Hi, I want to add an order-picking robot to our catalogue: a self-driving carrier that follows the pick list beside a person, carries three totes and shows what goes into which one. The buyers are small warehouses and web shops. They have no robot technicians, so battery, electronics and wheels must come out with hand tools. Aim for the middle of the market on price and plan on 150 a year.

It carries 60 kg, 20 kg in each of three folding totes of 570 x 410 x 210 mm. Tote bottoms should lie between 350 and 1,300 mm up, with 120 mm free over the long sides for reaching in. Keep it within 560 mm wide, 900 long and 1,600 high, and about 60 kg empty. It drives at 1.2 m/s on dry indoor concrete at 5 to 40 °C, turns round in a 1.4 m aisle, climbs 5 degree ramps fully loaded and crosses 8 mm sills. A charge lasts eight hours at an average 75 W. It reverses onto our charging dock, whose two sprung fingers stand 80 mm apart, 90 mm above the floor, and stick out 60 mm. People walk all round it, so it must stop for them in time, even loaded, downhill and with the power gone, and then stay put. Anyone must be able to stop it by hand from the front or the rear. We'll have it assessed to ISO 3691-4.

We have sheet metal, welding, machining and a small assembly hall in house. Outside we can call on foundries, plastics moulders and formers, printing bureaus, extruders, spring makers, platers, painters and board assemblers, besides the usual component catalogues.

**Design reasoning**

## What the ramp and the aisle demand

I expect 68 kg empty, so 128 kg laden. On 5 degrees gravity pulls with 128 x 9.81 x sin 5° = 109 N. With a rolling coefficient of 0.02, steady climbing takes 134 N; pulling away at 0.5 m/s² takes 198 N. On two 165 mm wheels that is 5.5 and 8.2 N m each. Holding the ramp without power takes 4.5 N m a wheel.

For shocks I take about three times the static load. A drive wheel carries an estimated 255 N laden, so its parts are sized for 750 N.

## Choosing the layout

| Choice | Taken | Alternative | Why the alternative loses |
|---|---|---|---|
| Drive axle | Mid-length, four castors | At the rear castors' line | Turning from mid-aisle, the screen's corners would sweep a 683 mm radius. With 0.2 m of guarded space each side that needs a 1.77 m aisle; mid-length needs 1.27 m |
| Wheel contact | Rocker shared by drive wheel and rear castor | Rigid frame | At the foot of a 5° ramp the wheel would hang 256 x tan 2.5° = 11 mm in the air |
| Wheel load | The same rocker | Sprung wheels | At friction 0.5, pulling away on the ramp needs 400 N on the wheels. Fixed springs would take that from an empty robot of 670 N and leave its castors 270 N; the rocker leaves them about 350 |
| Motor | In the hub, ungeared | Geared motor inboard | 15 N m peak already covers 8.2, so a gearbox only adds parts |
| Rack | One front mast, cantilevered shelves | Extra posts at the rear | Mast stress is under 20 MPa, so posts would only stand in the picker's way |

## Keeping the drive wheels on the floor

Each rocker turns on a 12 mm pin 150 mm behind the axle. It rocks 3.5 degrees each way between rubber buffers, which moves the wheel about 13 mm against the castors' line. A 56 N spring adds load at the nose. I estimate 316 N on the drive wheels empty and 510 N laden, still to be measured.

The pivot tube runs from the floor rib to the side wall, so tread and castor both lie between its bushes.

An 8 mm sill is hard on a 75 mm castor: it needs a push of 0.78 times its load, about 340 N for the front pair. Two 50 mm rollers therefore sit ahead of the castors, 5.5 mm off the floor. They meet only the top 2.5 mm and need 0.48 times the load. The castors follow with at least 5.5 mm of the step left. That takes 0.61 times their load, about 265 N, but at friction 0.5 the wheels grip with only 255 N: without momentum the robot sticks. The run-up must be worked out, or the castors must grow.

## Torque, brakes and stopping distance

The bought hub motor gives 6 N m continuously against 5.5 needed, a thin reserve. A spring-applied 8 N m brake sits beside each wheel and closes when power fails.

Both brakes give 2 x 8 / 0.0825 = 194 N. Laden downhill, (194 - 109) / 128 = 0.66 m/s² remains. From 1.2 m/s, with 0.15 s delay, the robot stops in about 1.3 m; the forward field is 1.6 m from the shell, of which the screen's overhang takes 0.07 m. This assumes that the tyres grip; braking downhill takes load off the drive wheels, and what grip remains has to be worked out.

One safety scanner looks ahead through a slot 68 mm above the floor. Another looks to both flanks and the rear through the gap under the deck. Rubber safety edges guard both ends. Stop buttons stand on the head and under the top shelf's rear edge.

The deck posts stand in the second scanner's view. At the edge of the turning field, 617 mm from that scanner, a plain 20 mm post and a beam about 8 mm wide would blot out 82 mm, enough to hide a 70 mm leg. At the beam's height each post is therefore milled to a 4 mm blade, edge-on to the scanner. That blots out 3.4 of the leg's 6.5 degrees and leaves 1.5 on each side; at its rated 3 m the scanner makes do with 1.3. Behind the rear posts, at the edge of the field astern, 1.5 degrees are left too. If two blades carried three times the laden weight, they would see 24 MPa; a 200 N shove on one post alone gives 68 MPa.

## Carrying two shelves from one mast

An upper tier with goods, tote, shelf and arms weighs about 240 N, centred 315 mm behind the mast's back. Each arm takes 38 N m. Its two M6 bolts are 54 mm apart, so they see about 700 N. The arms splay by 14 degrees to support the shelf wider at the rear.

Both tiers put 2 x 240 x 0.345 = 166 N m into the mast, a 116 x 60 mm extrusion. Its 2 mm skin alone, less the cable notch, has a section modulus of 10.9 cm³: 15 MPa. The lowest shelf stands on the deck. Flush screws and 22 mm corner stops let a tote be lifted over and drawn out.

## Pieces and how they are made

| Pieces | Material | Process and what it asks |
|---|---|---|
| Floor pan, side walls, ribs, stays | S355 steel, 2 to 3 mm | Laser, folded where needed, welded; tenons locate them, pivot holes are drilled in line afterwards |
| Bulkheads, battery guide | S235 steel, 1.5 mm | Laser, fold, weld |
| Rockers, axle caps, mast foot, pedestal | Aluminium 6061-T6 | Milled; one rocker serves both sides |
| Axles | 42CrMo4 steel | Turned, milled, journals ground |
| Hubs, hub covers | Aluminium 6061-T6 | Turned, related seats in one chucking |
| Tyres | TPU | Moulded onto the hub |
| Mast | Aluminium 6063-T6 | Extruded with screw ports and nut grooves; a year needs only 124 m |
| Deck | Aluminium 6061-T6, 8 mm | Laser, tapped |
| Deck posts | Aluminium 6061-T6 | Turned, tapped, blade milled |
| Shelves; arms | Aluminium 5052-H32; S355 steel | Laser, fold |
| End shells | ABS, 3 mm | Vacuum formed on one shared tool with 3° draft, then routed |
| Corner stops, head shell | ABS | Injection moulded; 1,800 stops a year |
| Bezel, sensor hood, camera pod, stop station | PA12 | Powder printed, no tools |

Castors, motors, brakes, scanners, computer, driver, safety controller, touch computer and totes are bought.

## Power and cables

A 25.6 V, 25 Ah iron phosphate pack holds 640 Wh; at 75 W that is 8.5 hours. The charge contacts sit 38 mm inside the rear bumper's face, within the fingers' 60 mm reach.

Front, rear and mast looms leave the electronics tray. The mast loom crosses the scanner gap inside the pedestal and climbs inside the mast. Motor leads pass the rocker pivots in a slack bow. A linked plug fills the charge socket; without it the robot cannot drive.

## Building and repairing it

The frame is welded and coated first, then takes rockers, castors, low scanner and aprons. The tested electronics tray slides in through the right wall. Cross members with deck posts follow. A gauge sets each post's blade towards the scanner, and a fork key holds it there while the deck is screwed on. Mast, deck and head arrive as one wired unit, then shelves, battery, covers, wheel units and totes.

For service, the battery leaves behind the left side panel and the tray behind the right one. With the frame raised by 150 mm on blocks, a wheel drops out with motor and brake after its leads and brake cable are freed and two screws undone. At 68 kg that is no lift by hand, and a common jack is too tall for the 32 mm under the floor. A hand-pumped machine jack with a 25 mm toe is therefore sold with the robot. With the side panels off, its toe goes under the floor's edge, ahead of and behind each wheel. It lifts corner by corner, 50 mm at a time, and blocks follow; over the frame's 482 mm width that is a tilt of 6 degrees. For the last lifts the jack stands on a block too. The lifting and the footing on the blocks have to be tested.

## Check against the brief

| Target | Verdict |
|---|---|
| 560 x 900 x 1,600 mm | Met: 504 over screw heads, 796 from screen to rear bumper, 1,430 high |
| About 60 kg empty | Missed: estimated 68 kg, of which brakes and safety scanners make 3.6 kg. Question to the buyer before release: will 68 kg do? Saving 8 kg means working out frame, deck and shelves again in thinner sheet |
| 60 kg in three totes | To be tested; by calculation the mast sees 15 MPa. The arms' folded feet are still to be calculated, at three times the load |
| Tote bottoms 350 to 1,300 mm | Met: 422, 788 and 1,154 |
| 120 mm over the long sides | Met at the rims: 140. Under the arms it falls to 62 near the mast, and under the rear stop to 89 |
| 1.2 m/s, 5° ramp | To be tested; by calculation the climb takes 5.5 of the motor's 6 N m, so its heating on a long ramp at 40 °C must be measured |
| 1.4 m aisle | Met: 1.27 m with the guarded space |
| 8 mm sills | Missed from a standstill by calculation; run-up or larger castors to be settled, then tested |
| Eight hours | 8.5 by calculation with a new pack run flat; to be tested, aged and at 5 °C. If less than 600 Wh is left, the pack must grow |
| Dock | Met: contacts 80 apart, 90 high |
| Stopping and holding | To be tested, also with a 70 mm dummy leg behind each deck post; by calculation 1.3 m in a 1.6 m field, if the tyres grip, and 8 N m against 4.5 |
| Stop by hand, front and rear | Met: buttons on the head and at the rear, 1.11 m up |
| 5 to 40 °C | To be tested |
| Hand-tool service | Met for battery and electronics; to be tested for wheels, with the machine jack's 25 mm toe under the 32 mm floor |
| ISO 3691-4 | To be assessed. Open: the deck scanner looks 362 mm up, over anyone lying beside or behind the robot; lower sensing there must be worked out |
| Middle price | Not costed; to be priced at 150 a year before release |
| Pick list, what goes into which tote | Not shown: screen and code reader are drawn, the software is not part of the model and needs its own test |

Two more weak spots remain; both must be mended before release. The screen leads the front bumper by 29 mm, so the scanner field, not the bumper, protects it. That field sees legs, not someone leaning in: the field must reach further ahead by as much as people lean, which has to be worked out. A level push of about 80 N at the screen may rock the empty robot backwards. The rocker buffers end that after 3.5 degrees, but anyone leaning there can push harder and may tip it over the rear castors. It needs tip supports behind them; their height must clear 8 mm sills and the rockers' travel on ramps, and a tipping test must prove them. How far back they must reach has to be worked out too. The model doesn't have them yet.

design.py (build123d, millimetres) builds the pieces and their assembly, and ends with product, the parts list, where each made piece names the folder of its shop programs. Its other words: bodies: what moves as one, the first standing still; joins: how the copies of a body hold; joints: a tree, each at 0 in the pose drawn; stops: copies that meet at the end of a range; couples: gears, screws, belts and cables; rolls: how it runs on the floor; springs: their two ends; cables: drawn only; order: each copy with the way it comes from, and how far; show: about six seconds of the product at work; along: threaded on before the wire is fixed; carries: the load of its use; yearly: how many are made in a year; spec: the ratings, loads, sizes and flows of such a product; drives: what moves each axis; tools: tool points with their payload; harnesses: wires and cables with their ends, holds and runs, cut to length. Part 1 of 5:

FILE: design.py
"""Order-picking robot: braked hub motors on load-sharing rockers, front mast with touch screen, three tote shelves."""

import math

from build123d import *


# ---- Base shell
BASE_W, BASE_L, BASE_R = 500, 680, 50
SKIRT_Z, BASE_TOP = 30, 350
SHELL_T, SHELL_EDGE_R, SHELL_LIP = 3, 10, 12
SEAM_Y, SEAM_GAP = 255, 0.5  # seams between end shells and side panels
SHELL_DRAFT = 3  # on the end shells' sides and top
OPENING_W, OPENING_TOP = 396, 80
RECESS_W, RECESS_FOOT, RECESS_LEAN, RECESS_SLOPE = 200, 240, 2, 25  # open at the top edge, it runs out at its foot
GROOVE_L, GROOVE_Z, GROOVE_H, GROOVE_DEEP = 122, 305, 12, 2
LIGHT_X, LIGHT_Y, LIGHT_Z, LIGHT_H = 193, 272, 212, 34
LENS_T, LENS_LAP = 2, 6
ROUTER_R = 8.5  # corners of the routed openings
SERVICE_W, SERVICE_Z, SERVICE_H = 270, 203, 116  # rear opening
DOCK_OPENING_W, DOCK_OPENING_TOP = 192, 106  # round the charge contacts
COVER_Z, COVER_T = 339, 3
SHELL_HOLE = 5.2  # play for the welded frame and for the plastic's growth in the warm

# ---- Frame
STEEL_T, WALL_T, THIN_T = 2.5, 2, 1.5
FRAME_X = 241  # inner face of the side walls
FLOOR_Z, WELL_FRONT, WELL_BACK = 32, -178, 178  # underside and ends of the low floor
WING_Z, FRAME_END = 100, 330.5  # castor seats; outer face of the end flanges
END_SCREWS, END_SCREW_Z = (-170, -60, 60, 170), 122
POST_Z = COVER_Z - 25
WALL_TOP, WALL_Y = POST_Z - STEEL_T, 280
TENON_Y, TENON_L = 215, 30
RIB_X, RIB_H, RIB_TENONS = 104, 24, (-76, 130)
MOTOR_WAY_X, MOTOR_WAY_W = 110, 110  # brake and axle block drop through it with their wheel
BULKHEAD_Y, BULKHEAD_TOP, BULKHEAD_TENONS, BULKHEAD_TENON_L = 203, 306, (130, 285), 16
BULKHEAD_WINDOWS, BULKHEAD_SILL, BULKHEAD_WINDOW_H = [(-140, 136), (0, 96), (140, 136)], 216, 70  # x, width
RUNNER_L, RUNNER_W, GUIDE_W = 210, 20, 164  # so short that the rockers pass beside them
DRAWER_SILL, DRAWER_TOP, DRAWER_HAUNCH = 164, 287, 40  # the electronics tray slides out through the right wall
HATCH_W, HATCH_TOP, DOOR_SCREWS, DOOR_Z = 86, 168, (102, 100), 110  # the battery slides out through the left wall
PANEL_SCREWS = [(y, z) for y in (-235, 0, 235) for z in (60, 297)]
SHELL_TABS, SHELL_TAB_SCREW = (130, 258), 16
LIGHT_BOARD_ALONG, LIGHT_HOLES = 55, [(-17, -9), (17, -9)]
CROSS_Y, CROSS_W, CROSS_SCREW_X = (-256, -130, 256), 46, 226
POST_X, POST_D, COVER_SCREW_X = 190, 20, 120
BLADE_T, BLADE_H = 4, 18  # a deck post's waist, at the height of the deck scanner's beam: a thicker one could hide a leg
PEDESTAL_SCREW_X, PEDESTAL_W, CABLE_WAY = 36, 34, (32, 22)
WING_GROMMETS = [(76, -226), (-76, 226), (76, 226)]
APRON_W, APRON_T, APRON_LIP = 420, 3, 9
STAY_X, STAY_T, STAY_Y, STAY_L = 94, 3, 266, 60  # inner face, thickness, middle and length of the root: behind the scanner's fan, inside the castors' sweep
ROLLER_D, ROLLER_W, ROLLER_Y, ROLLER_Z = 50, 18, 290, 30.5  # clear of the floor, ahead of the front castors, they halve a sill
ROLLER_PIN_D, ROLLER_PIN_L = 8, 20  # ISO 7379

# ---- Drive
TRACK, WHEEL_D, TYRE_W = 400, 165, 46
AXLE_Z = WHEEL_D / 2
HUB_D, MAGNET_D, MAGNET_W, HUB_PCD, HUB_SCREWS = 150, 132, 28, 141, 6
STATOR_D, STATOR_W, WINDING_W, CARRIER_W, AIR_GAP = 118, 26, 34, 18, 0.6
BEARING_BORE, BEARING_D, BEARING_W = 17, 40, 12  # 6203
BEARING_SEAT = BEARING_D - 0.02  # N7
JOURNAL_D, END_FLOAT = BEARING_BORE - 0.01, 0.2  # g6: the standing rings slide on
TYRE_KEY_W, TYRE_KEY_H = 16, 1.5  # a rib round the hub, which keeps the tyre from walking off
OUTER_BEARING_Z, INNER_BEARING_Z = 19, -34  # along the axle, outward from the tread's middle
HUB_END, COVER_FACE, COVER_END, SPIGOT_END = 35, -27, -43, -17.5
SEAL_D, SEAL_W, SEAL_Z = 30, 7, -42
O_RING_Z, O_RING_ROOT, O_RING_GROOVE = -20.3, 129.6, 2
BRAKE_D, BRAKE_L, BRAKE_FACE, BRAKE_SCREWS, BRAKE_THREAD = 96, 30, -34, 86, 12  # 8 N m; laden on 5 degrees, a wheel needs 4.5
BRAKE_PLATE, BRAKE_DISC, BRAKE_ARMATURE, BRAKE_GAP, BRAKE_DISC_D, BRAKE_LEAD_R = 3, 4.5, 4, 0.3, 76, 36
LEVER_Z, LEVER_T, LEVER_RING, LEVER_R, LEVER_SWING, CABLE_STOP = 8, 3, (48, 58), 66, 15, 32  # the brake's hand release
DRIVE_SQUARE, SQUARE_PLAY, DRIVE_D, DRIVE_ROOT = 38, 0.1, 46, -35  # on the hub cover's boss: it turns the brake's disc
ROCKER_T, BRAKE_BACK = 25, BRAKE_FACE - BRAKE_L
AXLE_START, AXLE_SHOULDER, AXLE_END = BRAKE_BACK - ROCKER_T, -45, 30.5
AXLE_D, AXLE_FLATS, AXLE_BORE, STATOR_SEAT, COLLAR_D = 16, 14, 9, 22, 28
LEAD_Z, LEAD_HOLE, LEAD_D, LEADS_END = -16, 8, 7.5, AXLE_START - 4
KEY_DEEP, CIRCLIP_GROOVE = 3.5, 1.3  # DIN 6885, DIN 471
AXLE_BORE_END, COLLAR_W, HUB_THREAD = LEAD_Z + 4, 4, 10

# ---- Suspension: on each side a rocker shares the load between the drive wheel and the rear castor
CASTOR_X, CASTOR_Y = 170, 256
PIVOT_Y, PIVOT_Z, ROCK = 150, 54.5, 3.5  # 3.5 degrees put the drive wheel 13 over or under the castors' line; a 5 degree ramp takes 11
# The pivot lies so far back that the laden body keeps its front castors down to 2.3 m/s2; the hardest stop is 1.5.
ROCKER_X = TRACK / 2 + BRAKE_BACK - ROCKER_T / 2
CAP_SEAT, CAP_L, CAP_H, CAP_R, CAP_SCREWS = AXLE_Z + AXLE_FLATS / 2, 100, 28, 2, 34
CAP_GAP, CAP_PLAY, CAP_RECESS = 0.5, 0.1, 5  # the cap bears on the axle's flat before it meets the rocker
CAP_Z = CAP_SEAT - CAP_GAP - CAP_H
PAD_T, PAD_SCREWS, PAD_OPENING = 8, 40, (102, 94)
NOSE_Y, NOSE_Z, NOSE_TOP, TAIL_Y, TAIL_Z, TAIL_TOP, ROCKER_R = -77, 55, 108, 321, 119.5, 129, 7
ROCKER_OUTLINE = [(NOSE_Y, NOSE_Z), (-59, NOSE_Z), (-59, CAP_SEAT - CAP_RECESS), (66, CAP_SEAT - CAP_RECESS), (116, 94), (PIVOT_Y - 16, 37), (PIVOT_Y + 17, 37),
                  (PIVOT_Y + 21, WING_Z + PAD_T), (288, WING_Z + PAD_T), (298, TAIL_Z), (TAIL_Y, TAIL_Z), (TAIL_Y, TAIL_TOP), (PIVOT_Y, TAIL_TOP), (36, NOSE_TOP), (NOSE_Y, NOSE_TOP)]
SPRING_Y, SPRING_D, SPRING_WIRE, SPRING_COILS, SPRING_FREE, SPRING_L = -42, 20, 2, 8, 66, 50  # 56 N; 15 and 97 N at the buffers
SEAT_T, SEAT_PILOT, SEAT_STEM = 2, (15, 6), (8, 3.5)  # flange; diameter and length
PERCH_T, PERCH_W, PERCH_SCREWS, PERCH_SCREW_Z = 4, 40, 20, 48
PERCH_Z = NOSE_TOP + SPRING_L + 2 * SEAT_T
TUBE_D, TUBE_SEAT, TUBE_PRESS, BUSH_D, BUSH_FLANGE, PIVOT_PLAY = 25, 22, 0.04, 14, 1, 0.2
TUBE_X = RIB_X + STEEL_T + PIVOT_PLAY + BUSH_FLANGE
TUBE_L, TUBE_SHOULDER = FRAME_X - PIVOT_PLAY - BUSH_FLANGE - TUBE_X, ROCKER_X + ROCKER_T / 2 - TUBE_X  # tread and castor both lie between the bushes
PIN_D, PIN_L, PIN_SPIGOT, PIN_SPIGOT_L, PIN_THREAD, PIN_PLAY = 12, 138, 10, 2.2, 16, 0.05
BUFFER_D, BUFFER_H, BUFFER_HOLE, BUFFERS = 16, 7, 6, [(NOSE_Y + 9, FLOOR_Z + STEEL_T), (TAIL_Y - 7, WING_Z + STEEL_T)]  # y, z

# ---- Deck, mast and shelves
DECK_W, DECK_L, DECK_R, DECK_Z, DECK_T, DECK_COVER_T = 490, 660, 45, 392, 8, 1
FOOT_W, FOOT_Z, FOOT_TOP, FOOT_BACK = 200, 376, 428, -272
TONGUE_END, TONGUE_SCREWS = -195, [(x, y) for x in (-78, 78) for y in (-254, -206)]  # under the deck
MAST_W, MAST_D, MAST_R, MAST_Y, MAST_Z, MAST_TOP = 116, 60, 10, -310, 386, 1210
MAST_WALL, MAST_PORTS, PORT_THREAD, SLOT_X, SLOT_LIP = 2, (96, 40), 24, 30, 4
FOOT_R, POCKET_R, MAST_PLAY = 8, 8, 0.5
FOOT_POCKETS = [(0, FOOT_BACK, CABLE_WAY[0], 54), (-80, MAST_Y, 26, 46), (80, MAST_Y, 26, 46)]  # x, y, width, length
MAST_NOTCH_H, MAST_WINDOW, MAST_WINDOW_Z, MAST_WINDOW_R = 34, (30, 34), 1124, 6  # cable ways
SHELF_W, SHELF_L, SHELF_R, SHELF_T, SHELF_RIM, SHELF_Y = 470, 610, 20, 2.5, 16, 35
SHELF_Z, SHELF_PITCH = 422, 366
SHELF_LEVELS = [SHELF_Z + k * SHELF_PITCH for k in range(3)]
SPACER_D, SPACER_L = 16, SHELF_Z - SHELF_T - DECK_Z - DECK_T
ARM_L, ARM_ROOT, ARM_TIP, ARM_SPLAY, ARM_T = 530, 92, 20, 14, 3
ARM_BOLTS, ARM_NUTS = (27, 81), (-175, 205)  # below the shelf; along the top flange
TOTE_W, TOTE_L, TOTE_H, TOTE_PLAY = 410, 570, 210, 3
TOTE_BASE, TOTE_RIM, TOTE_WALL = 20, 30, 15
STOP_LEG, STOP_W, STOP_H, STOP_WALL, STOP_SCREW = 60, 13, 22, 2, 44
STOP_LAND, STOP_LEAD = 10, 8  # upright part of the inner faces; how far they slope back above it
SHELF_HOLE = 5.5  # leaves a land under the M4 countersink
SHELF_SPINE, SHELF_WINDOWS = 28, [(-170, 55), (75, 235)]  # between the arms: from y, to y
STATION, STATION_WALL, STATION_FACE, STATION_DROP = (140, 64, 64), 3, 316, 42  # rear stop and reset, under the top shelf
STATION_Y, STATION_SCREWS, REAR_STOP_X, RESET_X = STATION_FACE - STATION[1] / 2, (128, 52), 18, -42
STATION_TOP, MAST_GROMMET, MAST_GROMMET_Z = SHELF_LEVELS[-1] - SHELF_T, 12, 1128

# ---- Head
SCREEN_W, SCREEN_H, SCREEN_R, SCREEN_TILT, SCREEN_AT = 280, 176, 12, 55, (0, -362, 1292)
GLASS_W, GLASS_H, GLASS_UP, PICTURE = 244, 142, 11, (222, 125, 1)
BEZEL_T, BACK_DEEP, HEAD_WALL = 10, 26, 2.5
GRILLE_W, GRILLE_H = 100, 15
BEZEL_SCREWS, SCREEN_SCREWS = (256, 150), (258, 80)
BEZEL_HOLE, BEZEL_BOSS = 5, 8.6  # in the head shell: play for the scatter between moulding and printed bezel
HEAD_FILLET, BOSS_FILLET = HEAD_WALL / 2, 0.8  # inside corners of the head shell
MAST_CAP = (MAST_W - 2, MAST_D - 4)  # it lies flat, clear of those corners
HEAD_TOP, HEAD_BACK, PANEL_T = 1364, -256, 3
HEAD_WINDOW = (64, 48)
HEAD_W, HEAD_R, LID_T, LID_FRONT = 238, 11, 5, -302.5
# z, width, back: the back keeps a hand's room before the top tote's hand hole
HEAD_ROWS = [(MAST_TOP, 124, -278), (1250, 172, -278), (1290, 208, -277), (1322, 227, -267), (HEAD_TOP - LID_T, HEAD_W, HEAD_BACK)]
HOOD_W, HOOD_D, HOOD_H, HOOD_Y = 110, 42, 66, -278
HOOD_SCREWS, INSERT_HOLE = [(-42, -267), (42, -267)], 4
READER_W, READER_H, READER_D, READER_Y = 76, 19, 26, -287
READER_SCREWS = [(-20, -269), (20, -269)]
HEAD_STOP_AT = (84, -284)
STOP_PLATE_T, STOP_PLATE_TOP = 5, HEAD_TOP - LID_T - 1  # the stop button stands on the mast, clear of the lid
PILLAR_Z, PILLAR_FLATS, PILLAR_STUD, PILLAR_NECK, PILLAR_THREAD = MAST_TOP + 2 * PANEL_T, 13, 24, (6.4, 3), 14
PILLAR_L = STOP_PLATE_TOP - STOP_PLATE_T - PILLAR_Z
POD_W, POD_Z, POD_BACK, POD_BROW, POD_SCREW_Z = 130, 1092, -300, -362, (1115, 1185)
CAMERA, CAMERA_AT, CAMERA_DIP, WINDOW = (90, 25, 25), (0, -358, 1112), 25, (84, 19, 2)
CAMERA_SCREWS, POD_THREAD = 45, 6

# ---- Electrics
VOLTS, CONTROL_VOLTS = 25.6, 24
BATTERY, BATTERY_PAD, PAD_SQUEEZE = (420, 80, 130), (56, 24, 5), 1
BATTERY_AT = (FRAME_X - BATTERY_PAD[2] + PAD_SQUEEZE - BATTERY[0] / 2, -140, FLOOR_Z + STEEL_T)
GUIDE_Y = BATTERY_AT[1] + BATTERY[1] / 2 + 0.5
TOE_X, TOE_Z = 2 * BATTERY_AT[0] - FRAME_X, 58  # where the door presses on the pack
TRAY_Z, TRAY_T, TRAY_W, TRAY_L = 192.5, 2, 416, 400
TRAY_TOP = TRAY_Z + TRAY_T
TRAY_SCREW_Y, TRAY_SCREW_Z, TONGUE_Y, TONGUE_W = 189, 177, 184, 20
BOARD_T, STANDOFF_L = 1.6, 8
POWER_BOARD, POWER_AT = (90, 120), (-158, 125)
CONTROL_BOARD, CONTROL_AT = (90, 120), (158, 125)
BOARD_HOLES = [(x, y) for x in (-40, 40) for y in (-55, 0, 55)]
LIGHT_BOARD = (44, 34)
DRIVER_AT, DRIVER_HOLES = (0, 55), (140, 70)
COMPUTER_AT, COMPUTER_HOLES = (128, -85), (140, 80)
IMU_AT, IMU_HOLES = (0, -120), 44
RAIL_AT, RAIL_L, RAIL_HOLES = (-120, -100), 158, 120
CONVERTER, SAFETY = (52.5, 90, 51), (90, 96, 80)
RAIL_CLAMPS = 149
CONVERTER_X, SAFETY_X = RAIL_AT[0] - (RAIL_CLAMPS - CONVERTER[0]) / 2 + 3, RAIL_AT[0] + (RAIL_CLAMPS - SAFETY[0]) / 2 - 3
LIDAR_Y, LIDAR_D, LIDAR_HOLES = -306, 40, 38
SCANNER, SCANNER_Y, SCANNER_HOLES, SCANNER_HOLES_AT = (107, 102, 80), 266, (80, 40), (0, 12)
SCAN_Z, SCAN_SLOT = 68, (380, 14)
SCANNER_TOP, BRACKET_L, BRACKET_SCREWS = SCAN_Z + 50.5, 64, (144, 40)  # the low scanner hangs upside down
DECK_SCANNER_Y = -40  # it stands upright and looks aft and to both sides through the lidar gap
BUMPER, BUMPER_Z, BUMPER_SCREWS, BUMPER_LEAD_X = (388, 25, 50), 48.5, (-150, -30, 30, 150), 58
CONTACT_Z, CONTACT_X, CONTACT, CONTACT_SCREWS, BLOCK, BLOCK_SCREWS = 90, 40, (60, 20, 4), 30, (180, 24, 8), 162  # the dock's sprung fingers reach over the bumper
SERVICE_T, SERVICE_POST_L, SERVICE_POSTS = 2, 90, [(x, z) for x in (-60, 60) for z in (206, 248)]
SERVICE_Y = BULKHEAD_Y + THIN_T + SERVICE_POST_L + SERVICE_T  # so deep that the controls stay inside the shell
MAIN_SWITCH_AT, RELEASE_AT, HANDLE_AT, CHARGE_AT = (-100, 225), (0, 235), (0, 172), (-60, 172)  # x, z on the service panel
HANDLE_D, HANDLE_L, HANDLE_STROKE, BOWDEN_D = 14, 55, 17, 5
SWITCH_KEY = (2.9, 12.6)
RANGER_X, RANGER_Z = 112, 168

# ---- Bridges for cable ties: two coordinates on the sheet and the cable's heading
TRAY_TIES = {"supply left": (-90, 130, 0), "supply right": (70, 150, 0), "converter": (-170, 10, 90), "computer": (96, 72, 90), "safety": (110, 15, 0), "middle": (25, -32, 0)}
WING_TIES = {"left motor": (-36, 197, 90), "right motor": (36, 197, 90), "left brake": (-18, 197, 90), "right brake": (18, 197, 90),
             "charge left": (-45, 246, 0), "charge right": (45, 246, 0)}
LEFT_WALL_TIES = {"battery front": (-60, 204, 0), "battery rear": (95, 204, 0), "can front": (-50, 232, 0)}
RIGHT_WALL_TIES = {"rear": (50, 297, 0), "front": (-75, 297, 0)}
BULKHEAD_TIES = {**{f"low {x}": (x, 206, 0) for x in (-170, -110, 0, 110, 170)}, **{f"high {x}": (x, 296, 0) for x in (-130, 0, 130)}, **{f"rising {x}": (x, 206, 90) for x in (-86, -36, -18, 18, 36)}}
CROSS_TIES, STAY_TIES = {"mast": (70, 0, 0)}, {"bumper": (260, 78, 0)}
SHELF_TIES = {f"shelf {k + 1}": (0, -210 + 145 * k, 90) for k in range(4)}

# ---- Screws, nuts and plugs
CLEAR = {3: 3.4, 4: 4.5, 5: 5.5, 6: 6.6, 8: 9}
SINK = {4: 8.96, 5: 11.2, 8: 17.92}  # ISO 10642 heads
CAP_HEADS = {3: (5.5, 2.5), 4: (7, 3), 5: (8.5, 4), 6: (10, 5), 8: (13, 6)}  # ISO 4762: head, key
BUTTON_HEADS = {3: (5.7, 2), 4: (7.6, 2.5), 5: (9.5, 3), 6: (10.5, 4), 8: (14, 5)}  # ISO 7380: head, key
CLINCH = {4: (5.4, 7.9, 2), 5: (6.4, 8.7, 2), 6: (8.7, 11, 4)}  # hole, body, height
STANDOFF_D = {3: 4.2, 4: 7.1}
PLUGS = {"XT60 2": (15.5, 8.2, 8), "XT30 2": (10.2, 5.2, 6), "MR30 3": (11.7, 5.5, 6), "JST XH 3": (9.8, 5.7, 5), "JST XH 2": (7.3, 5.7, 5),
         "JST PH 11": (23.8, 4.5, 4.5), "JST PH 7": (15.8, 4.5, 4.5), "JST PH 4": (9.8, 4.5, 4.5), "JST PH 2": (5.8, 4.5, 4.5), "pluggable 5.08 2": (10.2, 15, 8), "pluggable 5.08 4": (20.4, 15, 8),
         "pluggable 3.81 14": (54.1, 11, 6), "pluggable 3.81 10": (38.9, 11, 6), "pluggable 3.81 8": (31.3, 11, 6), "RJ45": (13.5, 13, 13),
         "USB-A": (16, 8, 12), "USB-C": (12, 6.5, 6.5), "U.FL": (3, 3, 0.8)}  # across, high, deep

# ---- Catalogue units: swivel castor, parallel key, stop button, reset button, charge inlet
CASTOR_D = 75  # wheel diameter
CASTOR_W = 25  # tread width
CASTOR_H = 100  # total height, floor to plate top
CASTOR_PL = 77  # plate length
CASTOR_PW = 67  # plate width
CASTOR_PT = 2.5  # plate thickness
CASTOR_HX = 61.5  # bolt holes apart, along the plate's length
CASTOR_HY = 51.5  # bolt holes apart, along its width
CASTOR_HOLE = 8.2  # bolt hole
CASTOR_OFF = 30  # axle behind the swivel axis
CASTOR_HUB = 32  # hub length, between the fork's legs
CASTOR_AXLE = 8  # axle bolt
CASTOR_T = 2.5  # fork sheet thickness
CASTOR_RACE = 50  # diameter of the swivel bearing
CASTOR_RH = 9  # height of the swivel bearing
KEY_B = 6  # width
KEY_H = 6  # height
KEY_L = 14  # length over the round ends
KEY_CHAMFER = 0.3  # chamfer of the long edges
ESTOP_D = 22  # threaded body in the hole
ESTOP_COLLAR = 29.5  # collar diameter
ESTOP_COLLAR_H = 11  # collar height
ESTOP_HEAD = 40  # mushroom head diameter
ESTOP_HEAD_H = 19  # head height
ESTOP_RISE = 39  # head's top above the panel, without a key
ESTOP_TRAVEL = 5  # travel to the latch
ESTOP_KEY_D = 0  # lock barrel in the head, 0 for twist release
ESTOP_PANEL = 2  # panel thickness that it is drawn for
ESTOP_MAX_PANEL = 5  # thickest panel
ESTOP_NUT = 29  # fixing ring diameter
ESTOP_NUT_H = 6  # fixing ring height
ESTOP_DEEP = 47  # depth behind the panel's front, without solder tabs
ESTOP_BLOCK_W = 10  # width of one contact block
ESTOP_BLOCK_L = 38  # length of the contact blocks
ESTOP_BLOCKS = 2  # contact blocks side by side
ESTOP_SCREW = 5.5  # head of a terminal screw, turned from behind (0: solder tabs)
ESTOP_TERM_W = 0  # solder tab's width (0: screw terminals)
ESTOP_TERM_T = 0  # solder tab's thickness
ESTOP_TERM_L = 0  # solder tab's length
RESET_BARREL = 16  # barrel thread, major diameter
RESET_HEAD = 18  # head diameter
RESET_HEAD_H = 2  # head height
RESET_BUTTON = 12  # button diameter
RESET_RAISE = 0.3  # how far the button stands above the head
RESET_TRAVEL = 2.5  # button travel
RESET_THREAD_L = 15  # threaded length behind the panel's front
RESET_DEPTH = 26  # depth behind the panel's front, without the tabs
RESET_TABS = [[-4.0, 0], [0, 0], [4.0, 0]]  # tabs' places, x and y
RESET_TAB_L = 7  # tab length
RESET_NUT = 18  # nut across flats
RESET_PANEL = 2  # panel thickness for which the nut is drawn
RESET_RING = []  # diameter of the light ring, on lit sizes
INLET_RING = 4  # pins on the circle
INLET_MID = 0  # pins in the middle, 0 or 1
INLET_PC = 11  # pins' circle
INLET_PIND = 2  # pin diameter
INLET_THREAD = 20  # thread, pitch 1 mm
INLET_FRONT = 13  # from the panel's back to the front end
INLET_FLANGE = 24  # flange diameter
INLET_FT = 2.5  # flange thickness
INLET_REAR = 20  # diameter behind the flange
INLET_BACK = 8.5  # from the panel's back to the insert's end
INLET_CUP = 5  # length of the solder cups
INLET_L = 26.5  # length overall
INLET_INSIDE = 17  # bore for the plug
INLET_NUT = 23  # nut across flats
INLET_NUTT = 2  # nut thickness

X, Y, Z = Vector(1, 0, 0), Vector(0, 1, 0), Vector(0, 0, 1)
ON, UNDER, FROM_EDGE = (Align.CENTER, Align.CENTER, Align.MIN), (Align.CENTER, Align.CENTER, Align.MAX), (Align.CENTER, Align.MIN)

# Sockets of the bought units, in their own coordinates: plug, mouth, way out, row of pins
PORTS = {
    "Battery": {"power": ("XT60 2", (-BATTERY[0] / 2, -2, 100), -X, Y), "charge": ("XT30 2", (-BATTERY[0] / 2, -24, 100), -X, Y), "can": ("JST XH 3", (-BATTERY[0] / 2, 24, 115), -X, Y)},
    "Motor driver": {"supply": ("XT60 2", (-65, -15, 19), -X, Y), "can": ("JST XH 3", (65, 10, 19), X, Y), "can on": ("JST XH 3", (-65, 10, 19), -X, Y),
                     "safety": ("pluggable 3.81 10", (-10, -48.5, 14), -Y, X),
                     **{f"{side} {name}": (plug, (way * x, 48.5, 19), Y, X) for side, way in (("left", -1), ("right", 1))
                        for name, plug, x in (("phases", "MR30 3", 54), ("sensors", "JST PH 11", 31), ("brake", "JST XH 2", 10))}},
    "Computer": {"power": ("pluggable 5.08 2", (-35, 55, 24), Y, X), "deck scanner": ("RJ45", (-54, 55, 24), Y, X), "control": ("USB-A", (35, 55, 24), Y, X),
                 "front scanner": ("RJ45", (-45, -55, 24), -Y, X), "screen": ("RJ45", (-10, -55, 24), -Y, X), "camera": ("USB-A", (15, -55, 24), -Y, X),
                 "lidar": ("USB-A", (42, -55, 24), -Y, X)},
    "Safety controller": {"inputs": ("pluggable 3.81 14", (15, 48, 60), Y, X), "drive": ("pluggable 3.81 10", (-20, 48, 18), Y, X),
                          "left encoder": ("JST PH 7", (-32, 48, 48), Y, X), "right encoder": ("JST PH 7", (-32, 48, 68), Y, X),
                          "deck scanner": ("pluggable 3.81 8", (45, -22, 42), X, Y), "front scanner": ("pluggable 3.81 8", (10, -48, 50), -Y, X)},
    "Converter": {"terminals": ("pluggable 5.08 4", (0, 45, 18), Y, X)},
    "Depth camera": {"usb": ("USB-C", (0, 0, -12.5), -Z, X)},
    "Scanner": {"signals": ("M12 8", (-16, -38, -10), -Z, X), "lan": ("M12 4", (16, -38, -10), -Z, X)},
    "Bumper": {"edge": ("JST PH 2", (BUMPER_LEAD_X, 0, 0), -Z, X)},
    "Inertial unit": {"data": ("JST PH 4", (0, 8, 14), Z, X)},
    "Touch computer": {"lan": ("RJ45", (-50, 10, -22), -Z, X), "power": ("JST XH 2", (25, 10, -22), -Z, X), "reader": ("JST PH 4", (0, 45, -22), -Z, X),
                       "speaker": ("JST PH 2", (-20, -35, -22), -Z, X), "left aerial": ("U.FL", (-65, 45, -22), -Z, X), "right aerial": ("U.FL", (-30, 45, -22), -Z, X)},
}

# Nets on the control board's sockets, from pin 1 on
MAST_NETS = ["+12V", "GND", "TEST_A", "TEST_B", "STOP_A2", "STOP_B2", "+24V", "RESTART"]
PINOUTS = {
    "supply": ["+24V", None, "+12V", "GND", "GND"],
    "front": ["LIGHT_FL", "+24V", "LIGHT_FR", "+24V", "EDGE_A", "EDGE_B", *MAST_NETS],
    "rear": ["LIGHT_RL", "+24V", "LIGHT_RR", "+24V", "EDGE_C", "EDGE_D", "TEST_A", "UNPLUGGED", "+24V", "RELEASE", "+24V", "GND", "RANGE_L", "+24V", "GND", "RANGE_R"],
    "safety": ["+24V", "GND", "TEST_A", "TEST_B", "STOP_A2", "STOP_B2", "RESTART", "SAFE", "EDGE_A", "EDGE_B", "EDGE_C", "EDGE_D", "RELEASE", "UNPLUGGED"],
    "can": ["CAN_H", "CAN_L", "GND"],
    "imu": ["+5V", "GND", "IMU_RX", "IMU_TX"],
    "usb": [None, "USB_DM", "USB_DP", "GND", "GND"],
}


# ================================================================ Features that several pieces share
def past_bend(sheet, at, heading, angle, t, r=None):
    """The plane of a flange. The sheet lies on its plane, t thick; the bend starts at `at`, runs out along heading and folds up by angle."""
    centre = t + (r or t) if angle > 0 else -(r or t)
    return Plane(sheet.location * Pos(*at, centre) * Rot(0, 0, heading - 90) * Rot(angle, 0, 0) * Pos(0, 0, -centre))


def bend(width, sheet, at, heading, angle, t, r=None):
    """Adds a bend of that width and gives the plane of its flange."""
    edge = Plane(sheet.location * Pos(*at) * Rot(0, 0, heading - 90))
    cut_face = Face(Wire.make_polygon([edge.from_local_coords((x * width / 2, 0, z)) for x, z in ((-1, 0), (1, 0), (1, t), (-1, t))]))
    centre = t + (r or t) if angle > 0 else -(r or t)
    revolve(cut_face, Axis(edge.from_local_coords((0, 0, centre)), edge.x_dir * math.copysign(1, angle)), abs(angle))
    return past_bend(sheet, at, heading, angle, t, r)


def half_section(points):
    """The sketch of a round piece, from (radius, z) corners."""
    with BuildSketch(Plane.XZ) as section:
        with BuildLine():
            Polyline(*points, close=True)
        make_face()
    return section.sketch


def slab(plane, width, front, back, r):
    """A rounded rectangle on a plane, centred in x."""
    with BuildSketch(plane) as outline:
        with Locations((0, (front + back) / 2)):
            RectangleRounded(width, back - front, r)
    return outline.sketch


def tie_slots(ties):
    """Two slots for each cable tie, with a bridge between them."""
    with BuildSketch() as slots:
        for x, y, heading in ties.values():
            with Locations(Location((x, y), heading)), Locations((0, -5), (0, 5)):
                SlotOverall(8, 3)
    return slots.sketch


def tapped_hole(d, core, thread, deep):
    """The section of a blind tapped hole that goes down from z = 0."""
    return [(0, 0), (d / 2, 0), (d / 2, -thread), (core / 2, -thread), (core / 2, -deep), (0, -deep - 0.3 * core)]


def turned(points):
    with BuildPart() as piece:
        revolve(half_section(points), Axis.Z)
    return piece.part


def sink_sockets(unit):
    for plug, mouth, out, row in PORTS[unit].values():
        across, high, deep = PLUGS[plug]
        with Locations(Plane(mouth, row, out)):
            Box(across + 0.4, high + 0.4, deep, align=UNDER, mode=Mode.SUBTRACT)
            Box(0.6 * across, 0.2 * high, deep, align=UNDER)  # contacts


# Bends that other pieces are placed from: sheet, start, heading, angle, thickness
WALL = Plane.YZ.offset(FRAME_X)
WALL_FLANGE = (WALL, (0, WALL_TOP - 2 * WALL_T), 90, -90, WALL_T)
WALL_SHELL_TABS = [(WALL, (end * SEAM_Y, z), 90 - end * 90, -SHELL_DRAFT, WALL_T) for end in (-1, 1) for z in SHELL_TABS]
WALL_LIGHT_TABS = [(WALL, (end * SEAM_Y, LIGHT_Z), 90 - end * 90, -45, WALL_T) for end in (-1, 1)]
LIGHT_SEATS = [past_bend(*tab).location * Pos(0, LIGHT_BOARD_ALONG) * Rot(0, 0, end * 90) for end, tab in zip((-1, 1), WALL_LIGHT_TABS)]
SHELL_SEATS = [past_bend(*tab).location * Pos(0, SHELL_TAB_SCREW) for tab in WALL_SHELL_TABS]
BOTH_SIDES = [Rot(0, 0, 180), Rot(0, 0, 0)]  # left, right
ARM_FOOT = Plane((0, MAST_Y + MAST_D / 2, 0), X, Y)  # its y runs down from the shelf's underside
ARM_MIDDLE = (ARM_ROOT + SHELF_RIM) / 2  # of the foot, which passes under the shelf's front rim
ARM_WEB = (ARM_FOOT, (SLOT_X + 12, ARM_MIDDLE), 0, 90 - ARM_SPLAY, ARM_T)
ARM_TOP = (past_bend(*ARM_WEB), (ARM_MIDDLE - 2 * ARM_T, ARM_L / 2 + 10), 0, -90, ARM_T)
ARM_SEATS = [past_bend(*ARM_TOP).location * Pos(-along, 12) for along in ARM_NUTS]
SHELF_SCREWS = [(side * seat.position.X, seat.position.Y) for side in (1, -1) for seat in ARM_SEATS]
STOP_CORNERS = [Pos(sx * (TOTE_W / 2 + TOTE_PLAY + STOP_W), SHELF_Y + sy * (TOTE_L / 2 + TOTE_PLAY + STOP_W)) * Rot(0, 0, turn)
                for sx, sy, turn in ((-1, -1, 0), (1, -1, 90), (1, 1, 180), (-1, 1, 270))]
STOP_BOSSES = [(STOP_SCREW, STOP_W / 2), (STOP_W / 2, STOP_SCREW)]
SCREEN = Plane(Location(SCREEN_AT, (SCREEN_TILT, 0, 0)))
CAMERA_SEAT = Plane(Location(CAMERA_AT, (90 + CAMERA_DIP, 0, 0)))
DRAFT_SLOPE = math.tan(math.radians(SHELL_DRAFT))
CORNER_X = BASE_W / 2 - (BASE_L / 2 - BASE_R - SEAM_Y) * DRAFT_SLOPE - BASE_R / math.cos(math.radians(SHELL_DRAFT))  # centre of a shell corner


# ================================================================ Covers
def shell_plan(inset, z):
    """An end shell from above, inset from its outside and running on past the seam."""
    half = lambda y: BASE_W / 2 + (y + SEAM_Y) * DRAFT_SLOPE - inset / math.cos(math.radians(SHELL_DRAFT))
    front, back = inset - BASE_L / 2, 10 - SEAM_Y
    with BuildSketch(Plane.XY.offset(z)) as plan:
        Polygon((-half(front), front), (half(front), front), (half(back), back), (-half(back), back), align=None)
        fillet(plan.vertices().group_by(Axis.Y)[0], BASE_R - inset)
    return plan.sketch


def shell_body(inset, bottom):
    """The solid that an end shell encloses, inset from its outside."""
    with BuildPart() as body:
        extrude(shell_plan(inset, bottom), BASE_TOP + 10 - bottom)
        top = Plane(Location((0, -SEAM_Y, BASE_TOP), (SHELL_DRAFT, 0, 0))).offset(-inset)
        split(bisect_by=top, keep=Keep.BOTTOM)
        fillet(body.faces().sort_by(Axis.Z)[-1].edges().sort_by(Axis.Y)[:-1], SHELL_EDGE_R - inset)
        recess = Plane(Location((0, -BASE_L / 2, RECESS_FOOT), (90 - RECESS_LEAN, 0, 0))).offset(-inset)
        wider = 2 * inset * math.tan(math.radians(RECESS_SLOPE / 2))
        with BuildSketch(Plane(recess.origin, X, recess.y_dir)):
            Trapezoid(RECESS_W + wider + 2 * SHELL_EDGE_R / math.tan(math.radians(RECESS_SLOPE)), SHELL_EDGE_R, RECESS_SLOPE, align=(Align.CENTER, Align.MAX))
        extrude(amount=BASE_TOP, both=True, mode=Mode.SUBTRACT)
        with BuildSketch(recess), Locations((0, GROOVE_Z - RECESS_FOOT)):
            SlotOverall(GROOVE_L + wider, GROOVE_H + wider)
        extrude(amount=-GROOVE_DEEP, taper=90 - RECESS_SLOPE, mode=Mode.SUBTRACT)
    return body.part


def make_front_shell():
    with BuildPart() as shell:
        add(shell_body(0, SKIRT_Z))
        add(shell_body(SHELL_T, 0), mode=Mode.SUBTRACT)
        split(bisect_by=Plane.XZ.offset(SEAM_Y))
        extrude(shell_plan(SHELL_LIP, COVER_Z), 20, mode=Mode.SUBTRACT)
        with BuildSketch(Plane.XZ.offset(LIGHT_Y)):
            RectangleRounded(OPENING_W, 2 * OPENING_TOP, ROUTER_R)
            with Locations((-LIGHT_X - 50, LIGHT_Z), (LIGHT_X + 50, LIGHT_Z)):
                RectangleRounded(100, LIGHT_H, ROUTER_R)
        extrude(amount=BASE_L / 2, mode=Mode.SUBTRACT)
        with Locations(*[side * seat for side in BOTH_SIDES for seat in SHELL_SEATS]):
            Cylinder(SHELL_HOLE / 2, 12, align=ON, mode=Mode.SUBTRACT)
    return shell.part


def make_rear_shell():  # formed on the front shell's tool
    with BuildPart() as shell:
        add(make_front_shell())
        with BuildSketch(Plane.XZ.offset(LIGHT_Y)):
            RectangleRounded(DOCK_OPENING_W, 2 * DOCK_OPENING_TOP, ROUTER_R)
            with Locations((0, SERVICE_Z)):
                RectangleRounded(SERVICE_W, SERVICE_H, ROUTER_R)
        extrude(amount=BASE_L / 2, mode=Mode.SUBTRACT)
    return shell.part


def make_side_panel():
    sheet, straight = Plane.YZ.offset(BASE_W / 2 - SHELL_T), BASE_TOP - SHELL_EDGE_R
    length = 2 * (SEAM_Y - SEAM_GAP)
    with BuildPart() as panel:
        with BuildSketch(sheet):
            with Locations((0, SKIRT_Z)):
                Rectangle(length, straight - SKIRT_Z, align=FROM_EDGE)
            with Locations(*PANEL_SCREWS):
                Circle(SHELL_HOLE / 2, mode=Mode.SUBTRACT)
        extrude(amount=SHELL_T)
        with BuildSketch(bend(length, sheet, (0, straight), 90, -90, SHELL_T, SHELL_EDGE_R - SHELL_T)):
            Rectangle(length, SHELL_LIP - SHELL_EDGE_R, align=FROM_EDGE)
        extrude(amount=SHELL_T)
    return panel.part


def make_corner_lens():
    """Bonded behind a light window; z = 0 is the window's middle."""
    sheet, high = Plane((CORNER_X, SHELL_T - BASE_L / 2, 0), X, Y), LIGHT_H + 2 * LENS_LAP
    with BuildPart() as lens:
        with BuildSketch(sheet):
            Rectangle(12, high, align=(Align.MAX, Align.CENTER))
        extrude(amount=LENS_T)
        with BuildSketch(bend(high, sheet, (0, 0), 0, 90 - SHELL_DRAFT, LENS_T, BASE_R - SHELL_T - LENS_T)):
            Rectangle(high, 26, align=FROM_EDGE)
        extrude(amount=LENS_T)
    return lens.part


def make_top_cover():
    with BuildPart() as cover:
        with BuildSketch():
            RectangleRounded(BASE_W - 22, BASE_L - 18, BASE_R - 9)
            with Locations((0, LIDAR_Y - LIDAR_D)):  # open to the front, where the lidar comes out
                SlotCenterToCenter(2 * LIDAR_D, LIDAR_D + 2, rotation=90, mode=Mode.SUBTRACT)
            with Locations((0, CROSS_Y[0])):
                SlotCenterToCenter(2 * PEDESTAL_SCREW_X, PEDESTAL_W + 1, mode=Mode.SUBTRACT)
            with Locations((0, DECK_SCANNER_Y)):
                RectangleRounded(SCANNER[0] + 3, SCANNER[1] + 3, 16, mode=Mode.SUBTRACT)
            with Locations(*[(0, y) for y in CROSS_Y[1:]]), GridLocations(2 * POST_X, 0, 2, 1):
                Circle(POST_D / 2 + 0.5, mode=Mode.SUBTRACT)
            with Locations(*[(0, y) for y in CROSS_Y]), GridLocations(2 * COVER_SCREW_X, 0, 2, 1):
                Circle(CLEAR[4] / 2, mode=Mode.SUBTRACT)
        extrude(amount=COVER_T)
    return cover.part


APRON = Plane.XZ.offset(FRAME_END)


def apron(cut_outs):
    """The dark insert behind a low opening. With its lip it is the bumper's beam, and bears on two stays."""
    foot = SKIRT_Z + 2 * APRON_T
    with BuildPart() as insert:
        with BuildSketch(APRON):
            with Locations((0, foot)):
                Rectangle(APRON_W, END_SCREW_Z + 12 - foot, align=FROM_EDGE)
            with Locations(*[(x, END_SCREW_Z) for x in END_SCREWS]):
                Circle(CLEAR[5] / 2, mode=Mode.SUBTRACT)
            with Locations(*[(x, BUMPER_Z) for x in BUMPER_SCREWS]):
                Circle(CLEAR[4] / 2, mode=Mode.SUBTRACT)
            with Locations((BUMPER_LEAD_X, BUMPER_Z)):
                SlotOverall(30, 12, mode=Mode.SUBTRACT)  # finger room round the bumper's plug
            add(cut_outs, mode=Mode.SUBTRACT)
        extrude(amount=APRON_T)
        with BuildSketch(bend(BUMPER[0], APRON, (0, foot), -90, 90, APRON_T)) as lip:
            Rectangle(BUMPER[0], APRON_LIP, align=FROM_EDGE)
            fillet(lip.vertices().group_by(Axis.Y)[-1], 5)
        extrude(amount=APRON_T)
    return insert.part


def make_apron():
    with BuildSketch() as beam_slot, Locations((0, SCAN_Z)):
        SlotOverall(*SCAN_SLOT)
    return apron(beam_slot.sketch)


def make_rear_apron():
    with BuildSketch() as contact_seat, Locations((0, CONTACT_Z)):
        with GridLocations(BLOCK_SCREWS, 0, 2, 1):
            Circle(CLINCH[4][0] / 2)
        with GridLocations(2 * CONTACT_X, 0, 2, 1):  # keeps the live studs clear
            SlotCenterToCenter(CONTACT_SCREWS, 15)
    return apron(contact_seat.sketch)


def make_service_panel():
    """A pan that opens to the rear: the controls stand in its well."""
    t, sheet = SERVICE_T, Plane.XZ.offset(-SERVICE_Y)
    deep = BASE_L / 2 - SHELL_T - 1.5 - SERVICE_Y - t
    with BuildPart() as panel:
        with BuildSketch(sheet):
            with Locations((0, SERVICE_Z)):
                Rectangle(SERVICE_W, SERVICE_H)
            holes = [(MAIN_SWITCH_AT, 22.3), (RELEASE_AT, 16.2), (HANDLE_AT, HANDLE_D + 0.2), (CHARGE_AT, 20.2)]  # 22.3: IEC 60947-5-1
            holes += [((x, RANGER_Z), 18.3) for x in (-RANGER_X, RANGER_X)] + [(at, CLEAR[5]) for at in SERVICE_POSTS]
            for at, d in holes:
                with Locations(at):
                    Circle(d / 2, mode=Mode.SUBTRACT)
            with Locations(MAIN_SWITCH_AT):  # key recess, IEC 60947-5-1
                Rectangle(SWITCH_KEY[0] + 0.4, SWITCH_KEY[1] + 0.4, align=FROM_EDGE, mode=Mode.SUBTRACT)
            with Locations((98, MAIN_SWITCH_AT[1])), GridLocations(9, 0, 7, 1):  # air outlet
                SlotOverall(44, 4, rotation=90, mode=Mode.SUBTRACT)
        extrude(amount=t)
        for way in (-1, 1):
            for at, heading, run in (((way * SERVICE_W / 2, SERVICE_Z), 90 - way * 90, SERVICE_H - t), ((0, SERVICE_Z + way * SERVICE_H / 2), way * 90, SERVICE_W - t)):
                with BuildSketch(bend(run, sheet, at, heading, -90, t)):
                    Rectangle(run, deep, align=FROM_EDGE)
                extrude(amount=t)
    return panel.part


# ================================================================ Deck and mast
DECK_SCREWS = [(side * POST_X, y) for y in CROSS_Y[1:] for side in (-1, 1)]
PEDESTAL_SCREWS = [(side * PEDESTAL_SCREW_X, CROSS_Y[0]) for side in (-1, 1)]


def deck_outline(inset):
    with BuildSketch() as outline:
        RectangleRounded(DECK_W - 2 * inset, DECK_L - 2 * inset, DECK_R - inset)
        with Locations((0, FOOT_BACK + 0.5)):
            RectangleRounded(FOOT_W + 1, 100, 4, align=(Align.CENTER, Align.MAX), mode=Mode.SUBTRACT)
        with Locations((0, CROSS_Y[0] + CABLE_WAY[1] / 2)):
            RectangleRounded(CABLE_WAY[0], 60, POCKET_R, align=(Align.CENTER, Align.MAX), mode=Mode.SUBTRACT)
    return outline.sketch


def make_deck():
    with BuildPart() as deck:
        extrude(deck_outline(0), DECK_T)
        with BuildSketch():  # lightening windows
            with Locations((0, 22)):
                RectangleRounded(400, 220, 25)
            with Locations((0, 228)):
                RectangleRounded(300, 140, 25)
            with Locations((0, -235)), GridLocations(340, 0, 2, 1):
                RectangleRounded(90, 120, 25)
        extrude(amount=DECK_T, mode=Mode.SUBTRACT)
        with Locations(*DECK_SCREWS, *PEDESTAL_SCREWS, *TONGUE_SCREWS):
            Hole(CLEAR[8] / 2)
        with Locations(*SHELF_SCREWS):
            Hole(4 / 2)
    return deck.part


def make_deck_cover():
    with BuildPart() as cover:
        extrude(deck_outline(2), DECK_COVER_T)
        with Locations(*DECK_SCREWS, *PEDESTAL_SCREWS, *TONGUE_SCREWS, *SHELF_SCREWS):
            Hole(17 / 2)
    return cover.part


def make_mast_foot():
    front = MAST_Y - MAST_D / 2
    with BuildPart() as foot:
        extrude(slab(Plane.XY.offset(FOOT_Z), FOOT_W, front, TONGUE_END, FOOT_R), DECK_Z - FOOT_Z)
        extrude(slab(Plane.XY.offset(DECK_Z), FOOT_W, front, FOOT_BACK, FOOT_R), FOOT_TOP - DECK_Z)
        extrude(slab(Plane.XY.offset(MAST_Z), MAST_W + 2 * MAST_PLAY, front - 20, front + MAST_D + MAST_PLAY, MAST_R), FOOT_TOP - MAST_Z, mode=Mode.SUBTRACT)
        with BuildSketch(Plane.XY.offset(FOOT_Z)):  # cable way and two lightening pockets
            for x, y, wide, long in FOOT_POCKETS:
                with Locations((x, y)):
                    RectangleRounded(wide, long, POCKET_R)
        extrude(amount=MAST_Z + MAST_NOTCH_H - FOOT_Z, mode=Mode.SUBTRACT)
        with Locations(Plane((0, MAST_Y, FOOT_Z), X, -Z)), GridLocations(*MAST_PORTS, 2, 2):
            CounterSinkHole(CLEAR[8] / 2, SINK[8] / 2, counter_sink_angle=90)
        with Locations(*[(*at, DECK_Z) for at in PEDESTAL_SCREWS]):
            Hole(CLEAR[8] / 2)
        with Locations(*[(*at, DECK_Z) for at in TONGUE_SCREWS]):
            Hole(8 / 2)
    return foot.part


def mast_section():
    """A hollow extrusion with four screw ports and, at the back, two grooves for slot 8 nuts."""
    with BuildSketch() as room:
        RectangleRounded(MAST_W - 2 * MAST_WALL, MAST_D - 2 * MAST_WALL, MAST_R - MAST_WALL)
        with GridLocations(MAST_PORTS[0] + 10, MAST_PORTS[1] + 10, 2, 2):
            RectangleRounded(23, 23, 6.5, mode=Mode.SUBTRACT)
        with Locations((-SLOT_X - 4, MAST_D / 2), (SLOT_X + 4, MAST_D / 2)):
            RectangleRounded(27, 28, 3, mode=Mode.SUBTRACT)
        with GridLocations(MAST_W, 0, 2, 1):  # ribs for the camera pod's screws
            RectangleRounded(2 * POD_THREAD, 8, 1.5, mode=Mode.SUBTRACT)
    with BuildSketch() as section:
        RectangleRounded(MAST_W, MAST_D, MAST_R)
        add(room.sketch, mode=Mode.SUBTRACT)
        for sx in (-1, 1):
            for sy in (-1, 1):
                with Locations((sx * MAST_PORTS[0] / 2, sy * MAST_PORTS[1] / 2)):
                    Circle(6.8 / 2, mode=Mode.SUBTRACT)
                    Rectangle(3.4, 8, rotation=90 + 90 * sy, align=FROM_EDGE, mode=Mode.SUBTRACT)
            with Locations((sx * SLOT_X, MAST_D / 2 - SLOT_LIP)):
                Rectangle(8.2, SLOT_LIP, align=FROM_EDGE, mode=Mode.SUBTRACT)
                RectangleRounded(15, 7.8, 1, align=(Align.CENTER, Align.MAX), mode=Mode.SUBTRACT)
    return section.sketch


def make_mast():
    with BuildPart() as mast:
        extrude(mast_section(), MAST_TOP - MAST_Z)
        with Locations((0, 0, 0), (0, 0, MAST_TOP - MAST_Z)), GridLocations(*MAST_PORTS, 2, 2):
            Cylinder(8 / 2, 2 * PORT_THREAD, mode=Mode.SUBTRACT)
        with BuildSketch(Plane.XZ):
            RectangleRounded(CABLE_WAY[0], 2 * MAST_NOTCH_H, MAST_WINDOW_R)
        extrude(amount=-MAST_D, mode=Mode.SUBTRACT)
        with BuildSketch(Plane.XZ), Locations((0, MAST_WINDOW_Z - MAST_Z)):
            RectangleRounded(*MAST_WINDOW, MAST_WINDOW_R)
        extrude(amount=MAST_D, mode=Mode.SUBTRACT)
        with BuildSketch(Plane.XZ), Locations((0, MAST_GROMMET_Z - MAST_Z)):
            Circle(MAST_GROMMET / 2)
        extrude(amount=-MAST_D, mode=Mode.SUBTRACT)
        with BuildSketch(Plane.YZ), Locations(*[(0, z - MAST_Z) for z in POD_SCREW_Z]):
            Circle(4 / 2)
        extrude(amount=MAST_W, both=True, mode=Mode.SUBTRACT)
    return mast.part


def make_mast_cap():  # clamps the head's floor to the mast
    with BuildPart() as cap:
        with BuildSketch():
            RectangleRounded(*MAST_CAP, MAST_R - 1)
            with Locations((0, -3)):
                RectangleRounded(60, 38, 8, mode=Mode.SUBTRACT)
            with GridLocations(*MAST_PORTS, 2, 2):
                Circle(CLEAR[8] / 2, mode=Mode.SUBTRACT)
        extrude(amount=PANEL_T)
        with BuildSketch(bend(10, Plane.XY, (0, 16), -90, 90, PANEL_T)) as tongue:  # the mast loom is tied to it
            Rectangle(10, 18, align=FROM_EDGE)
            fillet(tongue.vertices().group_by(Axis.Y)[-1], 3)
        extrude(amount=PANEL_T)
    return cap.part

PILLARS = [(side * MAST_PORTS[0] / 2, MAST_Y + MAST_PORTS[1] / 2) for side in (-1, 1)]


def make_stop_pillar():  # screwed through the cap into a rear port of the mast
    r, neck = 8 / 2, PILLAR_NECK[0] / 2
    with BuildPart() as pillar:
        with BuildSketch():
            RegularPolygon(PILLAR_FLATS / 2, 6, major_radius=False)
        extrude(amount=PILLAR_L)
        revolve(half_section([(0, 0), (neck, 0), (neck, -PILLAR_NECK[1]), (r, -PILLAR_NECK[1]), (r, 1 - PILLAR_STUD), (r - 1, -PILLAR_STUD), (0, -PILLAR_STUD)]), Axis.Z)
        revolve(half_section([(x, PILLAR_L + z) for x, z in tapped_hole(5, 4.2, PILLAR_THREAD, PILLAR_THREAD + 4)]), Axis.Z, mode=Mode.SUBTRACT)
    return pillar.part


def make_stop_plate():  # takes the blow on the head's stop button
    with BuildPart() as plate:
        with BuildSketch() as flat:
            with Locations((PILLARS[0][0] - 11, LID_FRONT + 0.5)):
                Rectangle(HEAD_STOP_AT[0] - PILLARS[0][0] + 30, 39, align=(Align.MIN, Align.MIN))
            fillet(flat.vertices(), 6)
            for at, d in ((HEAD_STOP_AT, 22.3), ((0, READER_Y + 4), 14)):  # 22.3: IEC 60947-5-1
                with Locations(at):
                    Circle(d / 2, mode=Mode.SUBTRACT)
        extrude(amount=STOP_PLATE_T)
        with Locations(*[(*at, STOP_PLATE_T) for at in PILLARS]):
            CounterSinkHole(CLEAR[5] / 2, SINK[5] / 2, counter_sink_angle=90)
    return plate.part


# ================================================================ Shelves
def make_right_shelf_arm():
    """z = 0 is the shelf's underside."""
    high, top = ARM_ROOT - SHELF_RIM, ARM_TOP[1][0]
    with BuildPart() as arm:
        with BuildSketch(ARM_FOOT):
            with Locations(ARM_WEB[1]):
                Rectangle(24, high, align=(Align.MAX, Align.CENTER))
            with Locations(*[(SLOT_X, down) for down in ARM_BOLTS]):
                Circle(CLEAR[6] / 2, mode=Mode.SUBTRACT)
        extrude(amount=ARM_T)
        with BuildSketch(bend(high, *ARM_WEB)) as web:
            Polygon((-high / 2, 0), (high / 2, 0), (high / 2, 8), (top, 16), (top, ARM_L), (ARM_MIDDLE - ARM_TIP, ARM_L), (-high / 2, 20), align=None)
            fillet(web.vertices().group_by(Axis.Y)[-1].sort_by(Axis.X)[0], 6)
        extrude(amount=ARM_T)
        with BuildSketch(bend(ARM_L - 20, *ARM_TOP)) as flange:
            Rectangle(ARM_L - 20, 23, align=FROM_EDGE)
            fillet(flange.vertices().group_by(Axis.Y)[-1], 5)
        extrude(amount=ARM_T)
        with Locations(*ARM_SEATS):
            Hole(CLINCH[4][0] / 2)
    return arm.part


def make_left_shelf_arm():
    with BuildPart() as arm:
        add(make_right_shelf_arm())
        mirror(about=Plane.YZ, mode=Mode.REPLACE)
    return arm.part


def make_shelf():
    wide, long = SHELF_W - 4 * SHELF_T, SHELF_L - 4 * SHELF_T
    inside_arm = lambda y: SHELF_SCREWS[0][0] - 18 + (y - SHELF_SCREWS[0][1]) * math.tan(math.radians(ARM_SPLAY))
    with BuildSketch() as windows:  # lightening
        for front, back in SHELF_WINDOWS:
            Polygon((SHELF_SPINE / 2, front), (inside_arm(front), front), (inside_arm(back), back), (SHELF_SPINE / 2, back), align=None)
        fillet(windows.vertices(), 12)
        mirror(about=Plane.YZ)
    with BuildPart() as shelf:
        with BuildSketch():
            with Locations((0, SHELF_Y)):
                RectangleRounded(wide, long, SHELF_R)
            with Locations(*STOP_CORNERS), Locations(*STOP_BOSSES):
                Circle(CLEAR[3] / 2, mode=Mode.SUBTRACT)
            add(windows.sketch, mode=Mode.SUBTRACT)
            add(tie_slots(SHELF_TIES), mode=Mode.SUBTRACT)
        extrude(amount=SHELF_T)
        with Locations(*[(*at, SHELF_T) for at in SHELF_SCREWS + holes_at((0, STATION_Y), STATION_SCREWS)]):  # flush heads, for the totes to slide over
            CounterSinkHole(SHELF_HOLE / 2, SINK[4] / 2, counter_sink_angle=90)
        for at, heading, side in (((wide / 2, SHELF_Y), 0, long), ((-wide / 2, SHELF_Y), 180, long), ((0, SHELF_Y + long / 2), 90, wide), ((0, SHELF_Y - long / 2), -90, wide)):
            run = side - 2 * SHELF_R - 2
            with BuildSketch(bend(run, Plane.XY, at, heading, -90, SHELF_T)) as rim:
                Rectangle(run, SHELF_RIM - 2 * SHELF_T, align=FROM_EDGE)
                fillet(rim.vertices().group_by(Axis.Y)[-1], 3)
            extrude(amount=SHELF_T)
    return shelf.part


def corner_stop_plan(z, outer, inner, r):
    """An L at height z, drawn in by so much at its outer faces and at those toward the tote."""
    wide, far = STOP_W - inner, STOP_LEG - outer
    with BuildSketch(Plane.XY.offset(z)) as plan:
        Polygon((outer, outer), (far, outer), (far, wide), (wide, wide), (wide, far), (outer, far), align=None)
        fillet(plan.vertices().sort_by_distance((0, 0, 0))[2:], r)
        fillet(plan.vertices().sort_by_distance((0, 0, 0))[0], 9 - outer)
        fillet(plan.vertices().sort_by_distance((wide, wide, 0))[0], 2 + inner)
    return plan.sketch


def corner_stop_body(wall):
    """An L whose inner faces slope back above their land and lead the tote in, less a wall; the origin is its outer corner."""
    draft, slope, top = math.tan(math.radians(2)), STOP_LEAD / (STOP_H - STOP_LAND), STOP_H - 2 * wall
    with BuildPart() as body:
        loft([corner_stop_plan(z, wall + z * draft, wall + z * draft + max(z - STOP_LAND, 0) * slope, r)
              for z, r in ((0, 4 - wall), (STOP_LAND, 3.7 - wall), (top, 1.5 - wall / 2))], ruled=True)
    return body.part


def make_corner_stop():
    with BuildPart() as stop:
        add(corner_stop_body(0))
        add(corner_stop_body(STOP_WALL), mode=Mode.SUBTRACT)
        with Locations(*STOP_BOSSES):
            Cone(2.9, 3.1, STOP_H - 3, align=ON)
            Cone(1.2, 1.05, STOP_LAND + 3, align=ON, mode=Mode.SUBTRACT)
        add(corner_stop_body(0), mode=Mode.INTERSECT)
    return stop.part


def make_stop_station():
    """A box that the top shelf closes; z = 0 is the shelf's underside."""
    (wide, long, high), w = STATION, STATION_WALL
    with BuildPart() as station:
        extrude(slab(Plane.XY, wide, -long / 2, long / 2, 5), -high)
        fillet(station.edges().group_by(Axis.Z)[0], 3)
        with BuildSketch() as room:
            Rectangle(wide - 2 * w, long - 2 * w)
            with GridLocations(wide, long, 2, 2):  # corner columns
                RectangleRounded(23, 23, 5, mode=Mode.SUBTRACT)
        extrude(room.sketch, w - high, mode=Mode.SUBTRACT)
        with GridLocations(*STATION_SCREWS, 2, 2):
            Cylinder(2.5, 7.5, align=UNDER, mode=Mode.SUBTRACT)
        with BuildSketch(Plane.XZ):
            for x, d in ((REAR_STOP_X, 22.3), (RESET_X, 16.3)):  # 22.3: IEC 60947-5-1
                with Locations((x, -STATION_DROP)):
                    Circle(d / 2)
        extrude(amount=-long, mode=Mode.SUBTRACT)
        with BuildSketch(Plane.XZ):  # cable notch
            SlotOverall(16, 9, rotation=90)
        extrude(amount=long, mode=Mode.SUBTRACT)
    return station.part


# ================================================================ Head
def screen_outline(deep, inset):
    return slab(SCREEN.offset(-deep), SCREEN_W - 2 * inset, inset - SCREEN_H / 2, SCREEN_H / 2 - inset, SCREEN_R - inset)


def screen_back(piece, wall):
    """The flat face behind the screen, so far inside the head's skin."""
    return piece.faces().filter_by(SCREEN).filter_by_position(Axis(SCREEN.origin, SCREEN.z_dir), wall - BACK_DEEP - 0.5, wall - BACK_DEEP + 0.5)[0]


def head_body(wall):
    """The screen's back and the neck that swells from the mast to the lid, less a wall."""
    with BuildPart() as body:
        loft([slab(Plane.XY.offset(z), wide - 2 * wall, SCREEN_AT[1] - 60, back - wall, HEAD_R - wall) for z, wide, back in HEAD_ROWS])
        split(bisect_by=SCREEN.offset(-BEZEL_T), keep=Keep.BOTTOM)
        split(bisect_by=Plane(SCREEN.origin, X, SCREEN.y_dir).offset(5.5 - SCREEN_H / 2))
        if wall:
            split(bisect_by=Plane.XY.offset(MAST_TOP + PANEL_T))
        loft([screen_outline(BEZEL_T, wall), screen_outline(BACK_DEEP - wall, 3 + 0.8 * wall)])
        neck_root, back = body.edges(Select.NEW), screen_back(body, wall)
        if wall:
            fillet(neck_root + (back.edges() - neck_root) + body.faces().filter_by(Plane.XY).sort_by(Axis.Z)[0].edges(), HEAD_FILLET)
        else:
            fillet(neck_root & back.edges(), HEAD_FILLET)
    return body.part
